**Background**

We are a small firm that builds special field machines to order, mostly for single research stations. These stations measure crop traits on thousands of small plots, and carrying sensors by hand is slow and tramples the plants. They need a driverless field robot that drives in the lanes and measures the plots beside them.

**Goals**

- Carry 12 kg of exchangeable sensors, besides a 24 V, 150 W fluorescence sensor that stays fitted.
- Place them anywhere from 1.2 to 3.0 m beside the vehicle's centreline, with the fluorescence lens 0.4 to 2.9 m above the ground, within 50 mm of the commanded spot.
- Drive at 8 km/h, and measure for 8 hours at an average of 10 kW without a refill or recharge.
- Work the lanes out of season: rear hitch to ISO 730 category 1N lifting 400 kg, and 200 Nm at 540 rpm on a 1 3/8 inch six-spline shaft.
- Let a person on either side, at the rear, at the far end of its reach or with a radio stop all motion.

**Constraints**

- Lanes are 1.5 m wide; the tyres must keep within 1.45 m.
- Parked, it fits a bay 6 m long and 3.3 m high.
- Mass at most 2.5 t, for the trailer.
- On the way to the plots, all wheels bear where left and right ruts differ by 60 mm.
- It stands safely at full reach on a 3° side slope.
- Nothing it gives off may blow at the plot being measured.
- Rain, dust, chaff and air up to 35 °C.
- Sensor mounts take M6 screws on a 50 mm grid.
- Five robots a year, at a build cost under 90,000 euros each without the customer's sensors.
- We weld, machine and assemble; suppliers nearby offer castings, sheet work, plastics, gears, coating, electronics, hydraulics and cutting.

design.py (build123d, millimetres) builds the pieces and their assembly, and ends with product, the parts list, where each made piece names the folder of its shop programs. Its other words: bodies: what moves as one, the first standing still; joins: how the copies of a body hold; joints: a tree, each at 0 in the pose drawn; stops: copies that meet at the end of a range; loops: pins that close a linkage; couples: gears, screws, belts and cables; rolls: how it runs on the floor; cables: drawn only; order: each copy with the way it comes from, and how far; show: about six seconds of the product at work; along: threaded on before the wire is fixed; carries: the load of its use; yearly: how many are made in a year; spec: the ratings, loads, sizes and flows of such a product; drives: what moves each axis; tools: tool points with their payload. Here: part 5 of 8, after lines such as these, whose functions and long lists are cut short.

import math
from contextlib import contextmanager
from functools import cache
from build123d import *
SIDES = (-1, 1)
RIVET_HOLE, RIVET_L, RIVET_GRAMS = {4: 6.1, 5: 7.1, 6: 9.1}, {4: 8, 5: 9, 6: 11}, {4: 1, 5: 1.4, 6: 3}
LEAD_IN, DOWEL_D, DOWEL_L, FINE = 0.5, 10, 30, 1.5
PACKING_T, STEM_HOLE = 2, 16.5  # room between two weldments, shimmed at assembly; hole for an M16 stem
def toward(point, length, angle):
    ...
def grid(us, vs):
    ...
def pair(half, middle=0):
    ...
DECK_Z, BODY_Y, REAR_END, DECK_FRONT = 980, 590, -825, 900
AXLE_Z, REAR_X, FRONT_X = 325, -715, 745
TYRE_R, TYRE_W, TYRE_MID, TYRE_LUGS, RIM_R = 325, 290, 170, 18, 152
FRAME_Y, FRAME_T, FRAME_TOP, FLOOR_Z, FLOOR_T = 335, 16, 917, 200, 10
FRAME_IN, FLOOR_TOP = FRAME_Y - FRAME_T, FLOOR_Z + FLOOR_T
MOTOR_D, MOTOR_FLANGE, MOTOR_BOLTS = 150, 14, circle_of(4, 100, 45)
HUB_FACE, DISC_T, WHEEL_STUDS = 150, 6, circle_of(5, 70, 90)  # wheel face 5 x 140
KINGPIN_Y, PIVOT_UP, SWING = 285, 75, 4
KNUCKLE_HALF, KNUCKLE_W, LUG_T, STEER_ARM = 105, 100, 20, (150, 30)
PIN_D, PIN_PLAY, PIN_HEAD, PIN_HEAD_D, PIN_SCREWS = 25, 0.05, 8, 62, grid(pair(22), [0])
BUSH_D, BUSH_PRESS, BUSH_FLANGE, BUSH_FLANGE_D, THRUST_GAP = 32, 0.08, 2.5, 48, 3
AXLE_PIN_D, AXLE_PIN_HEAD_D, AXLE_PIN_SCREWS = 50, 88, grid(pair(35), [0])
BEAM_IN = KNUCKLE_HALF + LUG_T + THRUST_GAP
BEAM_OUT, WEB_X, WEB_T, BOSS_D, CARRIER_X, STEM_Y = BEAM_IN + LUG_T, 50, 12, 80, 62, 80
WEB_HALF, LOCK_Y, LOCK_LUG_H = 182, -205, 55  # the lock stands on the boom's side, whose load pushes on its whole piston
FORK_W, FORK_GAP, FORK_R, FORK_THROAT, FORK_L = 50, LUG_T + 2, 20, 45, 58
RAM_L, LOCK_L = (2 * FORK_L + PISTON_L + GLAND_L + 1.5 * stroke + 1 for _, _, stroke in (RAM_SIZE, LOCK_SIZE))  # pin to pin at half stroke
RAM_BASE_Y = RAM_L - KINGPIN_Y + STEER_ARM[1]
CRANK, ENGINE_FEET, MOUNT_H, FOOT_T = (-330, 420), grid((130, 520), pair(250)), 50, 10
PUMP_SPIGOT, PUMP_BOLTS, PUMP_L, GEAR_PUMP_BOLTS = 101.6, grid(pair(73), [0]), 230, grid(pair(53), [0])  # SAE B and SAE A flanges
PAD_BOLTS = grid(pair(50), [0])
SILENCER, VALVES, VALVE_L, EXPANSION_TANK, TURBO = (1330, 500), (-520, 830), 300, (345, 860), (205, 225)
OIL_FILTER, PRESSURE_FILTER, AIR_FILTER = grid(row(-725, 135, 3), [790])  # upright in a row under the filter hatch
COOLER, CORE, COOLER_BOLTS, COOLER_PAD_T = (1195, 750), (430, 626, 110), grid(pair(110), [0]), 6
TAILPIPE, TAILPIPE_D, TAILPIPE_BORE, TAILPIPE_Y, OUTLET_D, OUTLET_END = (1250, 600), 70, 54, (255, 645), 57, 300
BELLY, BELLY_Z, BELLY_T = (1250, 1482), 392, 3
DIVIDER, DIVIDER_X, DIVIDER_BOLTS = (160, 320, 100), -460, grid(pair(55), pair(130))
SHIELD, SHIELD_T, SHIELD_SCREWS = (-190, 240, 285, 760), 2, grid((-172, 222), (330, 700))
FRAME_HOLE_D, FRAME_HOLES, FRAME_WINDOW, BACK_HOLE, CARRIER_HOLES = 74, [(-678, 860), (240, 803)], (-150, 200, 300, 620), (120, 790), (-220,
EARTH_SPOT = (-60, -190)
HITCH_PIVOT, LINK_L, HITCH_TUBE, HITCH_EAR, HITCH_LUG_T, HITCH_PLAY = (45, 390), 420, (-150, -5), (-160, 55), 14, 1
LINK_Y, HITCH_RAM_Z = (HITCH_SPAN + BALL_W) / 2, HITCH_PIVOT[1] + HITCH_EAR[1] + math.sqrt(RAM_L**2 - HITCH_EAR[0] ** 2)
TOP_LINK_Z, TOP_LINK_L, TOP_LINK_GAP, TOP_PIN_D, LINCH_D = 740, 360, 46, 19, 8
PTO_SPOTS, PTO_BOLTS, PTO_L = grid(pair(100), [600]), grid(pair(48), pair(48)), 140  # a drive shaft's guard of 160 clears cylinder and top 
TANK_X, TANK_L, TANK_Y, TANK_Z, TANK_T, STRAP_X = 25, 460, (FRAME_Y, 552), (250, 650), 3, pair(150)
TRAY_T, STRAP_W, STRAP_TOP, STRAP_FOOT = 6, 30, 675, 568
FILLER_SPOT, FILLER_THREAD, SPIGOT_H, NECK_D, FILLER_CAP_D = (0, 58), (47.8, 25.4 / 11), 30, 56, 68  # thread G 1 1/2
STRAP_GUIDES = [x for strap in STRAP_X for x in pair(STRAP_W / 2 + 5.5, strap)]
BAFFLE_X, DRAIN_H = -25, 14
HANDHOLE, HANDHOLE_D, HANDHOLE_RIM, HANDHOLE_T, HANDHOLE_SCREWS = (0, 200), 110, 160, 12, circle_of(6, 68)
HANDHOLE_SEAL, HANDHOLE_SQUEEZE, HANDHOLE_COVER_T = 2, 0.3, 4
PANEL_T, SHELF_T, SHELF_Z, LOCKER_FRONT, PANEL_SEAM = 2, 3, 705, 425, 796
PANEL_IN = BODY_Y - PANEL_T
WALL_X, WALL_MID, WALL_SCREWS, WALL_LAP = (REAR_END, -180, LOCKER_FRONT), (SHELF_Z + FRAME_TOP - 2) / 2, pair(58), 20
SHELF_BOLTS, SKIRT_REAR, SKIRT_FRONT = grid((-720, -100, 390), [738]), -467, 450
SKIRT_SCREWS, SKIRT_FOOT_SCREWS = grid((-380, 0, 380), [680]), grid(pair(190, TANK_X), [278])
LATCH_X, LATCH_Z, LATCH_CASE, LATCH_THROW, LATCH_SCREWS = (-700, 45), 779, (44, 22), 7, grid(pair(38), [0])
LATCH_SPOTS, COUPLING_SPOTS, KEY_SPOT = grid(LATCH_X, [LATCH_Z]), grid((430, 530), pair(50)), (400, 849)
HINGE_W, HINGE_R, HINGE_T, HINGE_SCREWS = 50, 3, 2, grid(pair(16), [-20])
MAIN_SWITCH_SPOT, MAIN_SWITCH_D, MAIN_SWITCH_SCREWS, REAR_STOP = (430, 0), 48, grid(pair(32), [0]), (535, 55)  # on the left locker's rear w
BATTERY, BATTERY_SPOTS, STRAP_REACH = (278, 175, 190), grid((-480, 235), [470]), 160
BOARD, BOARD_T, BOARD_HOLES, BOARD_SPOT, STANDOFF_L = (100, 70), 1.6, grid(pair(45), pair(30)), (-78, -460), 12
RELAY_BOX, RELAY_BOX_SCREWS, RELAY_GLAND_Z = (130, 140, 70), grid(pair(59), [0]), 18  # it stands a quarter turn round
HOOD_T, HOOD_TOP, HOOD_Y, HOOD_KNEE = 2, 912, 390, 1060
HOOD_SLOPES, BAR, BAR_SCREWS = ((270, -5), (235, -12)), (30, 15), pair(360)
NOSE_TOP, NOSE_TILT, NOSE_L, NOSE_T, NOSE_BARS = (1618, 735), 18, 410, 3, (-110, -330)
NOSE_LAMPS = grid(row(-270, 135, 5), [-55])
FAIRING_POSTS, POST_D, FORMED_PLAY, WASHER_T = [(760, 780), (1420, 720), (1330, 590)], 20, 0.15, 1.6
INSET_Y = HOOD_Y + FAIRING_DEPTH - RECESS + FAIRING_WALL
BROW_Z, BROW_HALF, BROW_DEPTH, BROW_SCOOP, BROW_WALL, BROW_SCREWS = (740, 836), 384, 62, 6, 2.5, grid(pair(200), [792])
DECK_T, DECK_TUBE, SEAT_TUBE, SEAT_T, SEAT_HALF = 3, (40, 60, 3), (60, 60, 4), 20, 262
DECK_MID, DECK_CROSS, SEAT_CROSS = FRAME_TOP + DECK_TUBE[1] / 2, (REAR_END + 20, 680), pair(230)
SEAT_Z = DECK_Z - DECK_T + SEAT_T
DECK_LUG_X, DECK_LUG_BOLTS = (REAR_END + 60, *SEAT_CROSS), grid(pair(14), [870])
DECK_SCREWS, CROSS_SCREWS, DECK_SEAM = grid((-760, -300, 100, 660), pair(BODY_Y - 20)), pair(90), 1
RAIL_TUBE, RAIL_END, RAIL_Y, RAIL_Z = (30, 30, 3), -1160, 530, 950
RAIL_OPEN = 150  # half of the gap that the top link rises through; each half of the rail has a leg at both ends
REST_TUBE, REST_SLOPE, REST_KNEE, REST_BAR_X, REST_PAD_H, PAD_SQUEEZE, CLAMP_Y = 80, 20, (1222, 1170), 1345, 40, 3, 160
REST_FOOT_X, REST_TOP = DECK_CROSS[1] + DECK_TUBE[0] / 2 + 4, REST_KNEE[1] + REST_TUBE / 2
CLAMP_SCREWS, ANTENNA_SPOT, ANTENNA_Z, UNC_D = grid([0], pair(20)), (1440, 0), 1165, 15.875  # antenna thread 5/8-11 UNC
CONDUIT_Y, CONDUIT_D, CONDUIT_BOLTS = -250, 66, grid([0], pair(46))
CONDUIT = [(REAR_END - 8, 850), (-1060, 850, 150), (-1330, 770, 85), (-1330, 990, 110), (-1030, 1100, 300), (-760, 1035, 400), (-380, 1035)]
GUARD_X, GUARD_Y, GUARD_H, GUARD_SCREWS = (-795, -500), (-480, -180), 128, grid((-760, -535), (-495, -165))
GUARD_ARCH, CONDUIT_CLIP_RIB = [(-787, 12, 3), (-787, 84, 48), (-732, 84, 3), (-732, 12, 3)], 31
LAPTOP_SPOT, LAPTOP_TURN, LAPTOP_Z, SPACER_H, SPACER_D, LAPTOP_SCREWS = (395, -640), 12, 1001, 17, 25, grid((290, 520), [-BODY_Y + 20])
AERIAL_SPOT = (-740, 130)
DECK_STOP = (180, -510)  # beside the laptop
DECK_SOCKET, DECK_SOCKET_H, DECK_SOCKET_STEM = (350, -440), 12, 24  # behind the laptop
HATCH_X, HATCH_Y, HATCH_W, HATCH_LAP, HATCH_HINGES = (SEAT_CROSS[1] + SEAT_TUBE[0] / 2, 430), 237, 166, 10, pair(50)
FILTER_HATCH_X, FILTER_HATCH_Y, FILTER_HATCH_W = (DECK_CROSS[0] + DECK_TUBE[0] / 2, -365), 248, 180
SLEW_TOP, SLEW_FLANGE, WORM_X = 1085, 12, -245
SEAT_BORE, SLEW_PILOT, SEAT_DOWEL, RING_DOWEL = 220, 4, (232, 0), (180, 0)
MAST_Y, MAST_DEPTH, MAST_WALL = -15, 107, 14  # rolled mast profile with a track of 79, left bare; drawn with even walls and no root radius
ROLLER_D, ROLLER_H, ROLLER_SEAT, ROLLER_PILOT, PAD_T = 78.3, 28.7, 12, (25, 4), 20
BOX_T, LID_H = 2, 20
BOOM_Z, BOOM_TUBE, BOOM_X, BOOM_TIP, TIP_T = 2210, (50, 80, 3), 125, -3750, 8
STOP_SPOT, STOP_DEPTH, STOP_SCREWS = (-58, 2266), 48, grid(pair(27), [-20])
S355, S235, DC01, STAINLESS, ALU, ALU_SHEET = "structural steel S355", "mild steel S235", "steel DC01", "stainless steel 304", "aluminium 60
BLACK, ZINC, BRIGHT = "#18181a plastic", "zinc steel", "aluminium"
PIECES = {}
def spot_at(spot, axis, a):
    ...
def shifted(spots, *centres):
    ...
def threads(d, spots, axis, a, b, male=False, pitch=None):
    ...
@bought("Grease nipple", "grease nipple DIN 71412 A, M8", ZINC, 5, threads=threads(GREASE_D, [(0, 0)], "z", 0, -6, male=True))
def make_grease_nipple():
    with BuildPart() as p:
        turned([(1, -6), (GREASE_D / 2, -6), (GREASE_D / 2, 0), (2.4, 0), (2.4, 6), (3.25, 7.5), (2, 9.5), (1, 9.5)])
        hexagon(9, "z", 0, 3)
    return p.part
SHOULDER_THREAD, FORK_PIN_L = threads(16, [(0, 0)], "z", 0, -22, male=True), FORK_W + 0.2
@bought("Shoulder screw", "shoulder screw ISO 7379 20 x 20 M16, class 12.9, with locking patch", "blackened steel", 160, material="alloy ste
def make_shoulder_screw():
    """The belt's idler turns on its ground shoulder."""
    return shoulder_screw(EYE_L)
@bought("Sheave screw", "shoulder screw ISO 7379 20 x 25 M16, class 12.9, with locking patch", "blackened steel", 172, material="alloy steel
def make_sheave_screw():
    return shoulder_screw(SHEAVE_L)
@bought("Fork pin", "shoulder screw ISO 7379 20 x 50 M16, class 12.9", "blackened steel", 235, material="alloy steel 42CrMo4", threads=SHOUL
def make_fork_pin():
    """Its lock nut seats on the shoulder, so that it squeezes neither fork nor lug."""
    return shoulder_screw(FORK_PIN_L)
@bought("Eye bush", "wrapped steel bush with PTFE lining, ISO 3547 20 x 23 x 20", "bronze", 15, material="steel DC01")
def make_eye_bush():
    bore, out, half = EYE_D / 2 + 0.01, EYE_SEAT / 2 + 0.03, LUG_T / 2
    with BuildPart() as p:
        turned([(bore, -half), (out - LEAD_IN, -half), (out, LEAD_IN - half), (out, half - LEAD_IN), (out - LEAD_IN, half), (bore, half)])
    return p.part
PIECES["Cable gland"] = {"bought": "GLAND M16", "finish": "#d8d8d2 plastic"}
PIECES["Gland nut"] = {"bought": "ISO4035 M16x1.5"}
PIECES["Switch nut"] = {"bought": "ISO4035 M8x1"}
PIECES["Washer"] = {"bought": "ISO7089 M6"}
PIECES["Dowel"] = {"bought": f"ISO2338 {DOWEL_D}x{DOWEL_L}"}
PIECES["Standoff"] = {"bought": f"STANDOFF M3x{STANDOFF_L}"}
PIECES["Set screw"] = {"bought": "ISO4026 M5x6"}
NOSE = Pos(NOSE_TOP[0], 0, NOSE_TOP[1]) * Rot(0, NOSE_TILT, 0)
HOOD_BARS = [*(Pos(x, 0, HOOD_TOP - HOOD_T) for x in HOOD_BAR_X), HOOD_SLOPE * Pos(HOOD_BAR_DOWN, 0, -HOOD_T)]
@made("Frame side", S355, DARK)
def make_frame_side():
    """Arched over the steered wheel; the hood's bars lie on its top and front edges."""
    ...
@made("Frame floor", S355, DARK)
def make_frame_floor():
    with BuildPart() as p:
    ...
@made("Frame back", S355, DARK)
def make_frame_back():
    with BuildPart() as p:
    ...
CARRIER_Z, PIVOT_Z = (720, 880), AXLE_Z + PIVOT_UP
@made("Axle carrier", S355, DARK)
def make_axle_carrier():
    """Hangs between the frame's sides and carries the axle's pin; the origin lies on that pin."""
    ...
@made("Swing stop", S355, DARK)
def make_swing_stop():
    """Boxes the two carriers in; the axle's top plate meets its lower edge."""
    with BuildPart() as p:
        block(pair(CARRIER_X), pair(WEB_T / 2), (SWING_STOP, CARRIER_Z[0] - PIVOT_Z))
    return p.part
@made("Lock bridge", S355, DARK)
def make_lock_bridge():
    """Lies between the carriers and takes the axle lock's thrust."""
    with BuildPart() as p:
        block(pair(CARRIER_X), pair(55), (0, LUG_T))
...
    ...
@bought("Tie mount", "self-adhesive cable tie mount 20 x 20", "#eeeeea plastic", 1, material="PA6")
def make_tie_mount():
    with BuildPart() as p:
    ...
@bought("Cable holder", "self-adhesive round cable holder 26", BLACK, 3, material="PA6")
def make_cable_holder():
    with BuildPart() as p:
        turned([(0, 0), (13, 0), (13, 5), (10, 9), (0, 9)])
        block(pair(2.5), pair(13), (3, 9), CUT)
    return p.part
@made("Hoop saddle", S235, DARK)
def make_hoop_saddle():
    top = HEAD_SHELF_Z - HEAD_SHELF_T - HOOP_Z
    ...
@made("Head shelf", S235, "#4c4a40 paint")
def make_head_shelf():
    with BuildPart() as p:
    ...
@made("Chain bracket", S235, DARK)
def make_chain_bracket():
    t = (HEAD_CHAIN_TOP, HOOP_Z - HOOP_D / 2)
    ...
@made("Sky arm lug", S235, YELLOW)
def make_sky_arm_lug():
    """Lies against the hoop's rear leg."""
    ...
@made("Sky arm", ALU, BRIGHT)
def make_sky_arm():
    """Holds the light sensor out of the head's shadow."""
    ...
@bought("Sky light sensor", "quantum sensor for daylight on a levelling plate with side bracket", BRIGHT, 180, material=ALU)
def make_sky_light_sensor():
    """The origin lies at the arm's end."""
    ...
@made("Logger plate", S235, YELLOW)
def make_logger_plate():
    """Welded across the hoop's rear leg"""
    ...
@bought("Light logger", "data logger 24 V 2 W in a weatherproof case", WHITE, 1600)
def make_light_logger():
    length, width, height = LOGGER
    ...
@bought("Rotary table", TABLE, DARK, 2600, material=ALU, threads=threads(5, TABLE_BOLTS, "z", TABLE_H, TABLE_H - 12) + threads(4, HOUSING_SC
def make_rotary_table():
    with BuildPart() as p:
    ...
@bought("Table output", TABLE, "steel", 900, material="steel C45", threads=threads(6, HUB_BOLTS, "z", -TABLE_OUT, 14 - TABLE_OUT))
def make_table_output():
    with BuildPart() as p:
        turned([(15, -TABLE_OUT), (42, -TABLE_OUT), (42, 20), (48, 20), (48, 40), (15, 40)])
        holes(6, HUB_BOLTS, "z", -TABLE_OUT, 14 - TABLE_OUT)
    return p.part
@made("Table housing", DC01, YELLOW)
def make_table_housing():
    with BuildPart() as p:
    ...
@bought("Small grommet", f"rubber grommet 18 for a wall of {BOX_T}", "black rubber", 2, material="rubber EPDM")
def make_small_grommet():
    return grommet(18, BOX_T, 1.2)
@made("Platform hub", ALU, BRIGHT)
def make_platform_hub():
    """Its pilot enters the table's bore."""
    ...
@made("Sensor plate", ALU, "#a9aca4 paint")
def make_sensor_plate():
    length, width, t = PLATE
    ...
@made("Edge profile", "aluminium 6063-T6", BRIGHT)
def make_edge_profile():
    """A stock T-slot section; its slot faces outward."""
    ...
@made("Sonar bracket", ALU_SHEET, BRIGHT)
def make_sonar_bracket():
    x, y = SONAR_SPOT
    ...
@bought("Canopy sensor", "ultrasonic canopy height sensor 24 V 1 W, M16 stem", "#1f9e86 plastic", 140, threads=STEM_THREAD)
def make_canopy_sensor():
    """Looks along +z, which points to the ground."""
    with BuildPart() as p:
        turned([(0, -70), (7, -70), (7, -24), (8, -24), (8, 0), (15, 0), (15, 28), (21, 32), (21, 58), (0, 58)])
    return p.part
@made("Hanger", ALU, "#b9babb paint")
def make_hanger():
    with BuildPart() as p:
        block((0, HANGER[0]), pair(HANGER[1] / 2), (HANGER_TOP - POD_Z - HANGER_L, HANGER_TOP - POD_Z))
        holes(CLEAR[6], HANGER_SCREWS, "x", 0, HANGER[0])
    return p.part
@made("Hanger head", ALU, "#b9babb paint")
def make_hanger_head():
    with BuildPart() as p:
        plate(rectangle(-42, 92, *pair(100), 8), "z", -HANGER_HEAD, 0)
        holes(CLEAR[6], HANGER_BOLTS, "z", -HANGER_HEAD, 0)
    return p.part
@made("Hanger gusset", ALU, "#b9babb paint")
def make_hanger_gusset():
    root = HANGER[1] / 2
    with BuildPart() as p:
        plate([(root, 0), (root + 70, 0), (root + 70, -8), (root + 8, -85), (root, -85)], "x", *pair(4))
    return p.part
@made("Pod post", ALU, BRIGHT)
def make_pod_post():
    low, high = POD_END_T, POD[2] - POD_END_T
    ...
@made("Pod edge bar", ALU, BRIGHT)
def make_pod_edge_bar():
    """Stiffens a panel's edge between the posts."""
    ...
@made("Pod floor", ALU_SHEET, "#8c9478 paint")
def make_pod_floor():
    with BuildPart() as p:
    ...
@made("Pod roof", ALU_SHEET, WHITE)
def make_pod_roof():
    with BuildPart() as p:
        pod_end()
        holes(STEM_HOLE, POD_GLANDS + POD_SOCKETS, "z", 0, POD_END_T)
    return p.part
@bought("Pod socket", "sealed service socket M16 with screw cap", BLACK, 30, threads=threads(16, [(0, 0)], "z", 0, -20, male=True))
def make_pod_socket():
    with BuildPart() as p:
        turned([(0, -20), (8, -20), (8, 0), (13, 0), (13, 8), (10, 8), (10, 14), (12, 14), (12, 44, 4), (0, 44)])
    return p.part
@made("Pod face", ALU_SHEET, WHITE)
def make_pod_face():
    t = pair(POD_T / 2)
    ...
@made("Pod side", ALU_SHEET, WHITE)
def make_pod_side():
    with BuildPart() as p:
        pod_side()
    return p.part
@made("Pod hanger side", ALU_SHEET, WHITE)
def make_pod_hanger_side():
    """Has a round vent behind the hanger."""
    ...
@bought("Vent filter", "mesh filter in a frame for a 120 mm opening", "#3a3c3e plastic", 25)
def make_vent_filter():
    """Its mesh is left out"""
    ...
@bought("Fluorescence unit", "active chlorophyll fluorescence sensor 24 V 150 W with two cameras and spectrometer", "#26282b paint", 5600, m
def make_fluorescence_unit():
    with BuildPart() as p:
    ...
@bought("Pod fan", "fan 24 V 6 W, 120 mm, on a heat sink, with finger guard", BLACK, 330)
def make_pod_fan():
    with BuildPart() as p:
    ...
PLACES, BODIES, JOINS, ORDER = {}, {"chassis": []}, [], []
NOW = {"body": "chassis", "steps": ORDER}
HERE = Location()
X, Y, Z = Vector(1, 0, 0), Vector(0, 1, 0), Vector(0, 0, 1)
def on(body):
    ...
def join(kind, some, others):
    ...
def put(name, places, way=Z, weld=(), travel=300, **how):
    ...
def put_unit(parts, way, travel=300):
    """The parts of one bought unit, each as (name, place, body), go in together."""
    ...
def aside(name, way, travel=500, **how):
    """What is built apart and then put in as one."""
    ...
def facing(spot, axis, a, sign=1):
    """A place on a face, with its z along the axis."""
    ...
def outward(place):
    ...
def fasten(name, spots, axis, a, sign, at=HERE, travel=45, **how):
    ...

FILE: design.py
def screws(d, length, spots, axis, a, sign=1, at=HERE, kind="Cap", travel=None, **how):
    name = f"{kind} screw M{d}x{length}"
    PIECES[name] = {"bought": f"{'ISO4762' if kind == 'Cap' else 'ISO7380'} M{d}x{length}"}
    return fasten(name, spots, axis, a, sign, at, travel or length + 2, **how)


def buttons(*sizes, **more):
    return screws(*sizes, kind="Button", **more)


def nuts(d, spots, axis, a, sign=1, at=HERE, travel=25):
    PIECES[f"Nut M{d}"] = {"bought": f"ISO4032 M{d}"}
    return fasten(f"Nut M{d}", spots, axis, a, sign, at, travel)


def lock_nuts(d, spots, axis, a, sign=1, at=HERE, travel=16):
    PIECES[f"Lock nut M{d}"] = {"bought": f"ISO7040 M{d}"}
    return fasten(f"Lock nut M{d}", spots, axis, a, sign, at, travel)


def rivet_nuts(d, host, spots, axis, a, sign=1, at=HERE):
    """Thin walls get a blind rivet nut, set from the screw's side after coating."""
    name, thread = f"Rivet nut M{d}", threads(d, [(0, 0)], "z", -3, -RIVET_L[d])
    PIECES[name] = {"bought": f"knurled blind rivet nut M{d} with small countersunk head", "finish": ZINC, "material": S235, "grams": RIVET_GRAMS[d], "threads": thread}
    join("crimp", fasten(name, spots, axis, a, sign, at, RIVET_L[d] + 2), host)


def glands(spots, axis, a, sign, t, at):
    fasten("Cable gland", spots, axis, a, sign, at, 12)
    fasten("Gland nut", spots, axis, a - sign * t, -sign, at, 10)


def mount_unit(name, at, *spots, length=12):
    spots = spots or [UNITS[name][1]]
    put(name, [at * Pos(*spot) for spot in spots], outward(at), travel=200)
    screws(4, length, ears(name, *spots), "z", EAR_T, at=at)


def mount_in_box(name, box, *spots):
    """The screws go through the box's back, into a nut or into what carries the box."""
    mount_unit(name, box * Pos(0, 0, BOX_T), *spots, length=10)


def close_box(name, box, size, at, extras=lambda lid: None):
    top = at * Pos(0, 0, size[2] + LID_LIFT + BOX_T)
    for s in SIDES:
        rivet_nuts(4, box, lid_screws(size), "y", s * size[1] / 2, s, at)
    with aside(f"{name.lower()} lid", outward(at), 60):
        lid = put(f"{name} lid", top * Rot(180, 0, 0), outward(at))
        join("glue", put(f"{name} gasket", top * Pos(0, 0, -BOX_T), -outward(at), travel=30), lid)
        extras(top)
    for s in SIDES:
        buttons(4, 10, lid_screws(size), "y", s * (size[1] / 2 + LID_PLAY + BOX_T), s, at=at)


def stop_button(place):
    put_unit([("Stop housing", place, NOW["body"]), ("Stop button", place, NOW["body"])], Plane(place).x_dir.cross(Z))
    screws(4, 12, STOP_SCREWS, "y", -6, -1, place)


def half_turn(s):
    return Rot(0, 0, 0 if s > 0 else 180)


def cylinder(name, place, way, kind="Cylinder"):
    """A cylinder whose barrel and rod are bodies of their own."""
    return put_unit([(f"{kind} barrel", place, f"{name} barrel"), (f"{kind} rod", place, f"{name} rod")], way, 100)


def eye_bush(lug, place):
    join("press", put("Eye bush", place, outward(place), travel=22), lug)


def fork_pin(body, place, travel=75):
    """The place lies in the middle of the fork, with z toward the pin's head."""
    before = NOW["body"]
    on(body)
    fasten("Fork pin", [(0, 0)], "z", FORK_W / 2 - FORK_PIN_L, 1, place, travel)
    lock_nuts(16, [(0, 0)], "z", FORK_W / 2 - FORK_PIN_L, -1, place, 24)
    on(before)


def stem_part(names, place, wall):
    """A switch whose stem goes through a wall and takes a nut."""
    put_unit([(name, place, NOW["body"]) for name in names], outward(place), 30)
    nuts(16, [(0, 0)], "z", -wall, -1, place)


def panel_stop(place, wall):
    stem_part(("Panel stop", "Panel stop button"), place, wall)


def wall_screws(spots, axis, a, sign, at):
    """Studs for earth tags and cable clips inside a box."""
    buttons(4, 10, spots, axis, a, sign, at=at)
    nuts(4, spots, axis, a - sign * BOX_T, -sign, at, 10)


def hang(body, sheet, places):
    """Welds the leaves of its hinges to a flap or hatch."""
    for place in places:
        leaf = put_unit([("Hinge leaf", place, body), ("Hinge base", place, "chassis")], -Plane(place).y_dir, 40)
        join("weld", leaf[:1], sheet)
    HELD_BY[body], LANDS_ON[body] = leaf, sheet + leaf[1:]


def wheel_place(x, s):
    return facing((x, AXLE_Z), "y", s * FRAME_Y, s)


WHEELS = {"rear right wheel": (REAR_X, -1, "chassis"), "rear left wheel": (REAR_X, 1, "chassis"), "front right wheel": (FRONT_X, -1, "right knuckle"), "front left wheel": (FRONT_X, 1, "left knuckle")}
AXLE, PIVOT = Pos(FRONT_X, 0, AXLE_Z), Pos(FRONT_X, 0, PIVOT_Z)
STEER_BASE, STEER_PIN = (FRONT_X + STEER_ARM[0], RAM_BASE_Y), (FRONT_X + STEER_ARM[0], RAM_BASE_Y - RAM_L)
ARM_Z = KNUCKLE_HALF + LUG_T / 2
STEER_Z, TRACK_X, TRACK_Y, TRACK_Z = AXLE_Z + ARM_Z, FRONT_X - STEER_ARM[0], KINGPIN_Y - STEER_ARM[1], AXLE_Z - ARM_Z
LOCK_FOOT, HITCH_X = AXLE_Z + BEAM_OUT + LOCK_LUG_H, REAR_END - HITCH_PIVOT[0]
EAR_PIN = (HITCH_X + HITCH_EAR[0], HITCH_PIVOT[1] + HITCH_EAR[1])
HITCH_RAM_WAY = Vector(HITCH_EAR[0], 0, EAR_PIN[1] - HITCH_RAM_Z).normalized()
LOCK_PLACE = Plane((FRONT_X, LOCK_Y, LOCK_FOOT + LOCK_L), x_dir=-Z, z_dir=-X).location
STEER_PLACE = Pos(*STEER_BASE, STEER_Z) * Rot(0, 0, -90)
HITCH_PLACE = Plane((HITCH_X, LINK_Y, HITCH_RAM_Z), x_dir=HITCH_RAM_WAY, z_dir=Y).location  # its ports look away from the power take-offs
SWITCH_PLACE, REAR_STOP_PLACE = (Pos(0, 0, WALL_MID) * facing(spot, "x", REAR_END, -1) for spot in (MAIN_SWITCH_SPOT, REAR_STOP))
RELAY_PLACE, SHIELD_Y = Pos(*BOARD_SPOT, SHELF_Z) * Rot(0, 0, 90), FRAME_IN - SPACER_H
HANDS = {"right": -1, "left": 1}
FLAP_Z, HATCH_Z, CLAMP_X = SHELF_Z + HINGE_R, DECK_Z + PANEL_T, REST_BAR_X + BOOM_TUBE[0] / 2
HATCHES = {  # piece, the face that takes its hinges, and its middle
    "right hatch": ("Deck hatch", HATCH_X[0], -HATCH_Y),
    "left hatch": ("Deck hatch", HATCH_X[0], HATCH_Y),
    "filter hatch": ("Filter hatch", FILTER_HATCH_X[0], FILTER_HATCH_Y),
}
NODE_PLACE = facing(UNITS["Sensor node"][1], "y", -FRAME_IN)
DRIVEN_BY, HELD_BY, LANDS_ON = {}, {}, {}


def hatch_hinges(hatch):
    _, face, middle = HATCHES[hatch]
    return [Plane((face + HINGE_R, middle + y, HATCH_Z), x_dir=Y, z_dir=X).location for y in HATCH_HINGES]


def build_frame():
    floor = put("Frame floor", Pos(0, 0, FLOOR_Z))
    sides = [put("Frame side", Pos(0, s * (FRAME_Y - FRAME_T / 2), 0), s * Y, floor)[0] for s in SIDES]
    back = put("Frame back", Pos(REAR_END, 0, 0), -X, floor + sides)
    carriers = put("Axle carrier", [PIVOT * Pos(s * (CARRIER_X + FRAME_T / 2), 0, 0) for s in SIDES], Z, sides, 600)
    put("Swing stop", [PIVOT * Pos(0, s * (STEM_Y - WEB_T / 2), 0) for s in SIDES], -Z, carriers)
    bridge = put("Lock bridge", Pos(FRONT_X, LOCK_Y, LOCK_FOOT + LOCK_L + LOCK_LUG_H), Z, carriers)
    lock_lug = put("Lock lug", Pos(LOCK_PLACE.position) * Rot(180, 0, 0), -Z, bridge)
    put("Belly guard", Pos(0, 0, BELLY_Z), -Z, sides)
    put("Hood bar", HOOD_BARS, Z, sides)
    put("Hood bar", [NOSE * Pos(-NOSE_T, 0, z) * Rot(0, 90, 0) for z in NOSE_BARS], X, sides)
    for s, side in zip(SIDES, sides):
        put("Fairing post", [facing(spot, "y", s * FRAME_Y, s) for spot in FAIRING_POSTS], s * Y, [side])
        put("Tank tray", Pos(TANK_X, 0, 0) * half_turn(s), s * Y, [side])
    cheeks = [y for link in pair(LINK_Y) for y in pair((LUG_T + HITCH_LUG_T) / 2 + HITCH_PLAY, link)]
    put("Hitch lug", [Pos(HITCH_X, y, HITCH_PIVOT[1]) * Rot(0 if y > 0 else 180, 0, 0) for y in cheeks], -X, back)
    ram_lug = put("Hitch cylinder lug", Pos(HITCH_PLACE.position), -X, back)
    put("Top link lug", [Pos(HITCH_X, s * (TOP_LINK_GAP + HITCH_LUG_T) / 2, TOP_LINK_Z) for s in SIDES], -X, back)
    eye_bush(lock_lug, LOCK_PLACE * Rot(180, 0, 0))
    eye_bush(ram_lug, HITCH_PLACE)


def build_axle():
    on("axle")
    with aside("axle beam", -Z):
        plates_at = [AXLE * Rot(0, 180, 0) * Pos(0, 0, BEAM_IN), AXLE * Pos(0, 0, BEAM_IN)]
        lower = put("Axle plate", plates_at[0])
        webs = put("Axle web", [AXLE * Pos(s * (WEB_X - WEB_T / 2), 0, 0) for s in SIDES], Z, lower)
        boss = put("Axle boss", PIVOT * Rot(0, 90, 0), X, webs)
        steering_lug = put("Cylinder lug", Pos(*STEER_BASE, STEER_Z), X, webs[1:])
        upper = put("Axle plate", plates_at[1], Z, webs)
        lock_lug = put("Lock lug", Pos(FRONT_X, LOCK_Y, LOCK_FOOT), Z, upper)
        for s in SIDES:
            join("press", fasten("Axle bush", [(0, PIVOT_Z)], "x", FRONT_X + s * (CARRIER_X - THRUST_GAP), s), boss)
        eye_bush(steering_lug, STEER_PLACE)
        eye_bush(lock_lug, LOCK_PLACE * Pos(LOCK_L, 0, 0) * Rot(180, 0, 0))
        DRIVEN_BY["lock"] = cylinder("lock", LOCK_PLACE, Z, "Lock")
        fork_pin("lock rod", LOCK_PLACE * Pos(LOCK_L, 0, 0))
    on("chassis")
    face = FRONT_X + CARRIER_X + FRAME_T
    fasten("Axle pin", [(0, PIVOT_Z)], "x", face, 1, travel=170)
    screws(8, 20, shifted(AXLE_PIN_SCREWS, (0, PIVOT_Z)), "x", face + PIN_HEAD)
    fasten("Grease nipple", [(0, PIVOT_Z)], "x", face + PIN_HEAD, 1, travel=10)
    fork_pin("lock barrel", LOCK_PLACE, 400)
    for s, body in zip(SIDES, ("right knuckle", "left knuckle")):
        kingpin = AXLE * Pos(0, s * KINGPIN_Y, 0)
        on(body)
        with aside(body, s * Y):
            web = put("Knuckle plate", kingpin * half_turn(s))
            lower = put("Steering arm", kingpin * Pos(0, 0, -ARM_Z) * Rot(0 if s > 0 else 180, 0, 0), -Z, web)
            upper = put("Knuckle lug" if s > 0 else "Steering arm", kingpin * Pos(0, 0, ARM_Z) * half_turn(s), Z, web)
            for up, lug in zip(SIDES, (lower, upper)):
                join("press", fasten("Flanged bush", [(0, 0)], "z", up * (KNUCKLE_HALF + LUG_T), up, kingpin), lug)
            eye_bush(lower, facing((TRACK_X, s * TRACK_Y), "z", TRACK_Z, s))
            if s < 0:
                eye_bush(upper, facing(STEER_PIN, "z", STEER_Z))
        on("axle")
        for up in SIDES:
            fasten("Kingpin", [(0, 0)], "z", up * BEAM_OUT, up, kingpin, 50)
            screws(8, 25, PIN_SCREWS, "z", up * (BEAM_OUT + PIN_HEAD), up, kingpin)
            fasten("Grease nipple", [(0, 0)], "z", up * (BEAM_OUT + PIN_HEAD), up, kingpin, 10)
    on("track rod")
    ends = [Pos(TRACK_X, s * TRACK_Y, TRACK_Z) * Rot(0, 0, -90 * s) for s in SIDES]
    with aside("track rod", -X, 100):
        bar = put("Track rod", Pos(TRACK_X, 0, TRACK_Z))
        for s, end in zip(SIDES, ends):
            put("Track rod fork", end, s * Y, bar)
    for end in ends:
        fork_pin("track rod", end)
    DRIVEN_BY["steering"] = cylinder("steering", STEER_PLACE, X)
    fork_pin("steering barrel", STEER_PLACE)
    fork_pin("steering rod", STEER_PLACE * Pos(RAM_L, 0, 0))
    for wheel, (x, s, body) in WHEELS.items():
        on(body)
        DRIVEN_BY[wheel] = put_unit([("Wheel motor", wheel_place(x, s), body), ("Wheel hub", wheel_place(x, s), wheel)], s * Y)
        screws(16, 30, MOTOR_BOLTS, "z", MOTOR_FLANGE, at=wheel_place(x, s))
    on("chassis")


def build_hitch():
    for name, spot in zip(("right take-off", "left take-off"), PTO_SPOTS):
        place = facing(spot, "x", REAR_END, -1)
        DRIVEN_BY[name] = put_unit([("Take-off motor", place, "chassis"), ("Take-off shaft", place, name)], -X)
        screws(10, 25, PTO_BOLTS, "z", 12, at=place)
        put("Take-off cap", place, -X, travel=120)
    on("hitch")
    pivot = Pos(HITCH_X, 0, HITCH_PIVOT[1])
    with aside("hitch links", -X):
        tube = put("Hitch tube", pivot * Pos(HITCH_TUBE[0], 0, HITCH_TUBE[1]))
        links = [put("Lower link", pivot * Pos(0, s * LINK_Y, 0), s * Y, tube) for s in SIDES]
        for s, link in zip(SIDES, links):
            end = pivot * Pos(-LINK_L, s * LINK_Y, 0)
            join("weld", put_unit([("Catch hook", end, "hitch"), ("Hitch ball", end, "hitch")], -X)[:1], link)
        for s, link in zip(SIDES, links):
            eye_bush(link, pivot * facing((0, 0), "y", s * LINK_Y))
        eye_bush(links[1], HITCH_PLACE * Pos(RAM_L, 0, 0))
    on("chassis")
    for s in SIDES:
        fork_pin("chassis", pivot * facing((0, 0), "y", s * LINK_Y, s))
    DRIVEN_BY["hitch"] = cylinder("hitch", HITCH_PLACE, -X)
    fork_pin("hitch barrel", HITCH_PLACE)
    fork_pin("hitch rod", HITCH_PLACE * Pos(RAM_L, 0, 0))
    on("top link")
    put("Top link", Pos(HITCH_X, 0, TOP_LINK_Z), None, path=[[-70, 0, 0], [0, 0, 300]])
    on("chassis")
    head = -TOP_LINK_GAP / 2 - HITCH_LUG_T
    pin = fasten("Top link pin", [(HITCH_X, TOP_LINK_Z)], "y", head, -1, travel=95)
    join("clamp", fasten("Linch pin", [(HITCH_X, head + LINCH_AT)], "z", TOP_LINK_Z + TOP_PIN_D / 2, 1), pin)


def build_power():
    for s in SIDES:
        fasten("Grommet", FRAME_HOLES, "y", s * (FRAME_Y - FRAME_T / 2), s)
        fasten("Grommet", grid(CARRIER_HOLES, [sum(CARRIER_Z) / 2]), "x", FRONT_X + s * (CARRIER_X + FRAME_T / 2), s)
    fasten("Grommet", [BACK_HOLE], "x", REAR_END + FRAME_T / 2, 1)
    put("Flow divider", Pos(DIVIDER_X, 0, FLOOR_TOP), travel=800)
    screws(10, 25, shifted(DIVIDER_BOLTS, (DIVIDER_X, 0)), "z", FLOOR_Z, -1)
    fasten("Tray spacer", SHIELD_SCREWS, "y", FRAME_IN, -1)
    with aside("heat shield", -Y, 100):
        put("Heat shield", Pos(0, SHIELD_Y, 0))
        fasten("Small grommet", shifted(FUEL_PORTS, (TANK_X, TANK_Z[0])), "y", SHIELD_Y - SHIELD_T / 2, -1, travel=10)
    screws(6, 30, SHIELD_SCREWS, "y", SHIELD_Y - SHIELD_T, -1)
    screws(8, 10, [EARTH_SPOT], "z", FLOOR_TOP)
    mount_unit("Sensor node", NODE_PLACE, (0, 0))
    engine, feet = Pos(CRANK[0], 0, CRANK[1]), shifted(ENGINE_FEET, (CRANK[0], 0))
    put("Engine mount", [Pos(*spot, FLOOR_TOP) for spot in feet], travel=800)
    screws(12, 25, feet, "z", FLOOR_Z, -1)
    with aside("power pack", Z, 800):
        put("Engine", engine)
        put("Drive pump", engine, -X)
        screws(12, 35, PUMP_BOLTS, "x", -14, -1, engine)
        put("Working pumps", engine * Pos(-PUMP_L, 0, 0), -X)
        screws(10, 30, GEAR_PUMP_BOLTS, "x", -PUMP_L - 12, -1, engine)
    screws(12, 25, feet, "z", FLOOR_TOP + MOUNT_H + FOOT_T)
    for name, (x, z), s in (("Oil filter", OIL_FILTER, 1), ("Pressure filter", PRESSURE_FILTER, 1), ("Valve block", VALVES, -1), ("Air filter", AIR_FILTER, 1), ("Expansion tank", EXPANSION_TANK, 1), ("Silencer", SILENCER, 1)):
        under_bar = [[0, 0, -20], [-140, 0, 0]] if name == "Silencer" else []
        put(name, Pos(x, s * FRAME_IN, z) * half_turn(s), None, path=[*under_bar, [0, 0, 550]])
        screws(8, 30, shifted(PAD_BOLTS, (x, z)), "y", s * FRAME_Y, s)
    join("clamp", put("Tailpipe", Pos(spot_at(TAILPIPE, "y", 0)), Y), ["Silencer-1"])
    put("Cooler", Pos(COOLER[0], 0, COOLER[1]))
    for s in SIDES:
        put("Cooler pad", [facing(spot, "y", s * CORE[1] / 2, s) for spot in shifted(COOLER_BOLTS, COOLER)])
        screws(8, 35, shifted(COOLER_BOLTS, COOLER), "y", s * FRAME_Y, s)
    tanks = [Pos(TANK_X, s * sum(TANK_Y) / 2, TANK_Z[0]) for s in SIDES]
    with aside("oil tank", None, path=[[0, 0, 68], [0, -330, 0]]):
        shell = put("Oil tank shell", tanks[0])
        ends = put("Oil tank end", [tanks[0] * Pos(s * (TANK_L - 3 * TANK_T) / 2, 0, 0) for s in SIDES], Z, shell, 450)
        put("Oil tank baffle", tanks[0] * Pos(BAFFLE_X, 0, 0), Z, shell, 450)
        top = put("Oil tank top", tanks[0], -Y, shell + ends)
        put("Strap guide", [tanks[0] * Pos(x, 0, TANK_H) for x in STRAP_GUIDES], Z, top)
        put("Filler spigot", tanks[0] * Pos(*FILLER_SPOT, TANK_H), Z, top)
        put("Tank elbow", [tanks[0] * Pos(x, TANK_W / 2, z) for x, z in OIL_PORTS], Y, shell)
        put("Drain socket", tanks[0] * Pos(0, 0, -DRAIN_H), -Z, shell)
        handhole, seat = tanks[0] * facing(HANDHOLE, "y", -TANK_W / 2, -1), HANDHOLE_T + HANDHOLE_SEAL - HANDHOLE_SQUEEZE
        put("Handhole ring", handhole, -Y, top)
        put("Handhole gasket", handhole * Pos(0, 0, HANDHOLE_T), -Y)
        put("Handhole cover", handhole * Pos(0, 0, seat), -Y)
        screws(6, 16, HANDHOLE_SCREWS, "z", seat + HANDHOLE_COVER_T, at=handhole)
        fasten("Drain plug", [(0, 0)], "z", -DRAIN_H, -1, tanks[0])
    put("Fuel tank", tanks[1], None, path=[[0, 0, 50], [0, 330, 0]])
    for s in SIDES:
        xs = [TANK_X + x for x in STRAP_X]
        put("Tank strap", [Pos(x, 0, 0) * half_turn(s) for x in xs])
        screws(6, 16, grid(xs, [STRAP_TOP]), "y", s * (FRAME_Y + 2), s)
        screws(6, 8, grid(xs, [s * STRAP_FOOT]), "z", TANK_Z[0] + 2)


def build_lockers():
    shelf_top = Pos(0, 0, SHELF_Z)
    for s, name in zip(SIDES, ("Right shelf", "Left shelf")):
        with aside(name.lower(), s * Y):
            shelf = put(name, HERE)
            for x, wall in zip(WALL_X, ("Coupling wall" if s < 0 else "Switch wall", "Locker divider", "Locker end")):
                copy = put(wall, Pos(x, 0, WALL_MID) * Rot(0 if s > 0 else 180, 0, 0), Z, shelf)
                rivet_nuts(5, copy, [spot for spot in PANEL_SCREWS + HOOD_LATCH_SCREWS if spot[0] == x + WALL_LAP], "y", s * PANEL_IN, s)
            rivet_nuts(6, shelf, SKIRT_SCREWS, "y", s * PANEL_IN, s)
            rivet_nuts(4, shelf, flap_hinge_screws(s), "z", SHELF_Z)
            if s > 0:
                rivet_nuts(6, shelf, BATTERY_SCREWS, "z", SHELF_Z)
                rivet_nuts(4, ["Switch wall-1"], MAIN_SWITCH_SCREWS, "z", 0, 1, SWITCH_PLACE)
            else:
                rivet_nuts(4, shelf, NEAR_EARS + RELAY_SPOTS, "z", SHELF_Z)
        screws(8, 16, SHELF_BOLTS, "y", s * (FRAME_Y + SHELF_T), s)
    spots = [(-y, WALL_MID + z) for y, z in COUPLING_SPOTS]
    fasten("Oil coupling", spots, "x", REAR_END, -1)
    nuts(16, spots, "x", REAR_END + SHELF_T)
    for name in NEAR_UNITS:
        mount_unit(name, shelf_top)
    HELD_BY["main switch"] = put_unit([("Main switch", SWITCH_PLACE, "chassis"), ("Main switch handle", SWITCH_PLACE, "main switch")], -X)
    screws(4, 12, MAIN_SWITCH_SCREWS, "z", 4, at=SWITCH_PLACE)
    panel_stop(REAR_STOP_PLACE, SHELF_T)
    with aside("relay box", Z):
        box, board = put("Relay box", RELAY_PLACE), Pos(*BOARD_SPOT, SHELF_Z + STANDOFF_L)
        join("press", put("Standoff", [Pos(*spot, SHELF_Z) for spot in shifted(BOARD_HOLES, BOARD_SPOT)], -Z, travel=20), box)
        for s in SIDES:
            glands(relay_glands(s), "x", s * RELAY_BOX[0] / 2, s, BOX_T, RELAY_PLACE)
        put("Stop board", board)
        screws(3, 8, BOARD_HOLES, "z", BOARD_T, at=board)
    screws(4, 10, RELAY_SPOTS, "z", SHELF_Z + BOX_T)
    close_box("Relay", box, RELAY_BOX, RELAY_PLACE)
    fasten("Filler neck", FILLERS, "z", TANK_Z[1], 1, travel=300)


def fit_batteries():
    """They slide in from the side, under the deck's rail."""
    places = [Pos(*spot, SHELF_Z) for spot in BATTERY_SPOTS]
    put("Battery", places, Y)
    put("Battery strap", places, None, path=[[0, 0, 8], [0, 300, 0]])
    screws(6, 12, BATTERY_SCREWS, "z", SHELF_Z + 2)
    join("clamp", fasten("Pole fuse", shifted(BATTERY_POLES[:1], BATTERY_SPOTS[0]), "z", SHELF_Z + BATTERY[2] - 25, 1, travel=150), ["Battery-1"])


def build_hood():
    with aside("hood top", Z):
        put("Hood top", HERE)
        put("Brow spacer", [facing(spot, "x", BROW_X) for spot in BROW_SCREWS], X)
        put("Brow", facing((0, 0), "x", BROW_X + FORMED_PLAY), X)
        screws(5, 70, BROW_SCREWS, "x", BROW_X + BROW_SPACER + BROW_WALL)
        nuts(5, BROW_SCREWS, "x", BROW_X - HOOD_T, -1)
    for place in HOOD_BARS:
        buttons(6, 12, grid([0], BAR_SCREWS), "z", HOOD_T, at=place)
    with aside("nose", Plane(NOSE).x_dir):
        put("Nose plate", NOSE)
        fasten("Nose sensor", NOSE_LAMPS, "x", 0, 1, NOSE)
        nuts(16, NOSE_LAMPS, "x", -NOSE_T, -1, NOSE)
    buttons(6, 16, grid(BAR_SCREWS, NOSE_BARS), "x", 0, at=NOSE)
    for s, name in zip(SIDES, ("Right fairing", "Left fairing")):
        put(name, Plane((0, s * HOOD_Y, 0), x_dir=-s * X, z_dir=s * Y).location, s * Y)
        face = INSET_Y + FORMED_PLAY
        fasten("Washer", FAIRING_POSTS, "y", s * face, s)
        put("Exhaust inset" if s > 0 else "Fairing inset", Pos(0, s * (face + WASHER_T + PANEL_T / 2), 0), s * Y)
        buttons(6, 16, FAIRING_POSTS, "y", s * (face + WASHER_T + PANEL_T), s)

def build_deck():
    with aside("deck", Z):
        right = put("Deck rail", Pos(0, DECK_TUBE[0] / 2 - BODY_Y, DECK_MID))
        horn = put("Deck horn", Pos(0, DECK_TUBE[0] / 2 - BODY_Y, DECK_MID), X, right)
        put("Horn cap", Pos(DECK_FRONT, DECK_TUBE[0] / 2 - BODY_Y, DECK_MID), X, horn)
        cross = put("Deck cross tube", [Pos(x, 0, DECK_MID) * half_turn(-s) for s, x in zip(SIDES, DECK_CROSS)], Y, right)
        heavy = put("Seat tube", [Pos(x, 0, DECK_MID) for x in SEAT_CROSS], Y, right)
        left = put("Deck rail", Pos(0, BODY_Y - DECK_TUBE[0] / 2, DECK_MID), Y, cross + heavy)
        seat = put("Slew seat", Pos(0, 0, SEAT_Z), Z, heavy)
        put("Slew stop", Pos(0, 0, SEAT_Z), Z, seat)
        for x, tube in zip(DECK_LUG_X, cross[:1] + heavy):
            put("Deck lug", [Pos(x, s * (FRAME_Y + PACKING_T + FLOOR_T / 2), 0) for s in SIDES], -Z, [tube])
        for s in SIDES:
            side = put("Rear rail side", [Pos(0, s * y, RAIL_Z) for y in (RAIL_Y, RAIL_OPEN + RAIL_TUBE[0] / 2)], -X, cross[:1])
            put("Rear rail", Pos(RAIL_END + RAIL_TUBE[0] / 2, 0, RAIL_Z) * half_turn(s), -X, side)
        foot = put("Rest foot", Pos(REST_FOOT_X, 0, 0), X, cross[1:])
        arm = put("Rest arm", Pos(REST_FOOT_X, 0, REST_FOOT_Z) * Rot(0, -REST_SLOPE, 0), X, foot)
        put("Rest gusset", [Pos(0, s * (REST_TUBE / 2 + 3), 0) for s in SIDES], Z, arm + cross[1:])
        neck = put("Rest neck", Pos(REST_KNEE[0], 0, REST_KNEE[1]), X, arm)
        bar = put("Rest bar", Pos(REST_BAR_X, 0, REST_KNEE[1]), X, neck)
        put("Antenna bracket", Pos(*ANTENNA_SPOT, ANTENNA_Z), X, bar)
        for s, rail, tube, x in zip(SIDES, (right, left), cross, DECK_CROSS):
            rivet_nuts(6, rail, grid(RAIL_SCREW_X, [s * (BODY_Y - DECK_TUBE[0] / 2)]), "z", DECK_Z - DECK_T)
            rivet_nuts(6, [tube], grid([x], CROSS_SCREWS), "z", DECK_Z - DECK_T)
        rivet_nuts(6, bar, grid([REST_BAR_X], pair(BOOM_X)), "z", REST_TOP)
        rivet_nuts(6, bar, shifted(CLAMP_SCREWS, *grid(pair(CLAMP_Y), [REST_KNEE[1]])), "x", CLAMP_X)
        for hatch, tube in zip(HATCHES, (heavy[1], heavy[1], cross[0])):
            for place in hatch_hinges(hatch):
                rivet_nuts(4, [tube], HINGE_SCREWS, "z", -HINGE_R, 1, place)
        join("press", put("Dowel", Pos(*SEAT_DOWEL, SEAT_Z + SLEW_FLANGE - DOWEL_L), travel=30), seat)
    for s in SIDES:
        put("Deck shim", [Pos(x, s * (FRAME_Y + PACKING_T / 2), 0) for x in DECK_LUG_X], None, path=[[0, 0, 4], [-30, 0, 0]])
        screws(12, 25, shifted(DECK_LUG_BOLTS, *grid(DECK_LUG_X, [0])), "y", s * (FRAME_Y + PACKING_T + FLOOR_T), s, travel=300)
    fit_batteries()
    with aside("right deck cover", Z):
        rivet_nuts(4, put("Right deck cover", Pos(0, 0, DECK_Z)), GUARD_SCREWS, "z", DECK_Z)
        panel_stop(Pos(*DECK_STOP, DECK_Z), DECK_T)
        fasten("Deck socket", [DECK_SOCKET], "z", DECK_Z, 1)
        fasten("Gland nut", [DECK_SOCKET], "z", DECK_Z - DECK_T, -1)
    with aside("left deck cover", Z):
        put("Left deck cover", Pos(0, 0, DECK_Z))
        fasten("Whip aerial", [AERIAL_SPOT], "z", DECK_Z, 1)
        nuts(16, [AERIAL_SPOT], "z", DECK_Z - DECK_T, -1)
    buttons(6, 16, COVER_SCREWS, "z", DECK_Z)
    fasten("Filler grommet", FILLERS, "z", DECK_Z - DECK_T / 2, 1)
    for hatch, (name, _, middle) in HATCHES.items():
        on(hatch)
        with aside(hatch, Z):
            hang(hatch, put(name, Pos(0, middle, DECK_Z)), hatch_hinges(hatch))
        on("chassis")
        for place in hatch_hinges(hatch):
            buttons(4, 10, HINGE_SCREWS, "z", HINGE_T - HINGE_R, at=place, path=[[30, 0, 0], [0, 0, 300]], aside=dict.fromkeys(BODIES[hatch], [0, math.copysign(200, middle), 90]))  # with the hatch open
    fasten("Rest pad", grid([REST_BAR_X], pair(BOOM_X)), "z", REST_TOP, 1)
    for hand, s in HANDS.items():
        clamp, (x, z) = Pos(CLAMP_X, s * CLAMP_Y, REST_KNEE[1]), toward(HANDLE, 120, HANDLE_ANGLE)
        grip = clamp * Pos(x, 0, z) * Rot(0, 90 - HANDLE_ANGLE, 0)
        parts = put_unit([("Toggle clamp", clamp, "chassis"), ("Clamp lever", clamp, f"{hand} clamp"), ("Clamp hook", clamp, f"{hand} hook"), ("Clamp grip", grip, f"{hand} clamp"), ("Clamp catch", clamp, f"{hand} clamp")], X)
        HELD_BY[f"{hand} hook"] = parts[1:3]
        screws(6, 16, CLAMP_SCREWS, "x", 4, at=clamp)
    fasten("RTK antenna", [ANTENNA_SPOT], "z", ANTENNA_Z, 1)
    fasten("Antenna bolt", [ANTENNA_SPOT], "z", ANTENNA_Z - 4, -1)
    conduit = Pos(0, CONDUIT_Y, 0)
    put_unit([("Conduit", conduit, "chassis"), ("Conduit clamp", conduit * conduit_ribs()[CONDUIT_CLIP_RIB], "chassis")], -X, 700)
    screws(6, 20, shifted(CONDUIT_BOLTS, (CONDUIT_Y, CONDUIT[0][1])), "x", CONDUIT[0][0], -1)
    put("Conduit guard", Pos(0, 0, DECK_Z))
    buttons(4, 10, GUARD_SCREWS, "z", DECK_Z + 2)


def close_carrier():
    for hand, s in HANDS.items():
        panel, key_place = Pos(0, s * (BODY_Y - PANEL_T / 2), 0), facing(KEY_SPOT, "y", s * BODY_Y, s)
        put("Skirt", panel, s * Y)
        buttons(6, 12, SKIRT_SCREWS, "y", s * BODY_Y, s)
        buttons(6, 8, SKIRT_FOOT_SCREWS, "y", s * BODY_Y, s)
        hinges = [Pos(x, s * BODY_Y, FLAP_Z) * half_turn(s) for x in LATCH_X]
        on(f"{hand} flap")
        with aside(f"{hand} flap", s * Y):
            flap = put("Side flap", panel)
            hang(f"{hand} flap", flap, hinges)
            rivet_nuts(4, flap, shifted(LATCH_SCREWS, *LATCH_SPOTS), "y", s * BODY_Y, s)
            for k, x in enumerate(LATCH_X, 1):
                latch = Pos(x, s * BODY_Y, LATCH_Z) * half_turn(s)
                HELD_BY[f"{hand} latch {k}"] = put_unit([("Flap latch", latch, f"{hand} flap"), ("Latch pawl", latch, f"{hand} latch {k}")], Z, 40)
            buttons(4, 12, shifted(LATCH_SCREWS, *LATCH_SPOTS), "y", s * (BODY_Y + 4), s)
        on("chassis")
        buttons(4, 10, flap_hinge_screws(s), "z", SHELF_Z + HINGE_T, path=[[0, 0, 110], [0, s * 100, 0]])
        with aside(f"{hand} panel", s * Y):
            put("Side panel", panel)
            if s > 0:
                panel_stop(key_place, PANEL_T)
            else:
                stem_part(["Key switch"], key_place, PANEL_T)
        buttons(5, 12, PANEL_SCREWS, "y", s * BODY_Y, s)
        put(f"{hand.title()} hood latch", Pos(LOCKER_FRONT + WALL_LAP, s * BODY_Y, WALL_MID), s * Y)
        buttons(5, 16, HOOD_LATCH_SCREWS, "y", s * (BODY_Y + 3), s)
    for wheel, (x, s, _) in WHEELS.items():
        on(wheel)
        place = wheel_place(x, s)
        put_unit([("Rim", place, wheel), ("Tyre", place * Pos(0, 0, TYRE_MID) * Rot(0 if s < 0 else 180, 0, 0), wheel)], s * Y, 400)
        nuts(14, WHEEL_STUDS, "z", HUB_FACE + DISC_T, at=place)
    on("chassis")
    put("Tray spacer", [Pos(*spot, DECK_Z) for spot in LAPTOP_SCREWS])
    tray = put("Laptop tray", LAPTOP_PLACE)
    buttons(6, 35, LAPTOP_SCREWS, "z", LAPTOP_Z)
    laptop = put_unit([("Laptop", LAPTOP_PLACE, "chassis"), ("Laptop screen", LAPTOP_PLACE * SCREEN_PLACE, "chassis")], Z)
    join("rests", laptop[:1], tray)
    fasten("Laptop plug", [DECK_SOCKET], "z", DECK_Z + DECK_SOCKET_H, 1)


def upright(s):
    return Pos(0, MAST_Y, 0) * half_turn(s)


def roller(place, way):
    put("Mast roller", place, way, travel=40)
    screws(16, 30, [(0, 0)], "z", ROLLER_SEAT, at=place)
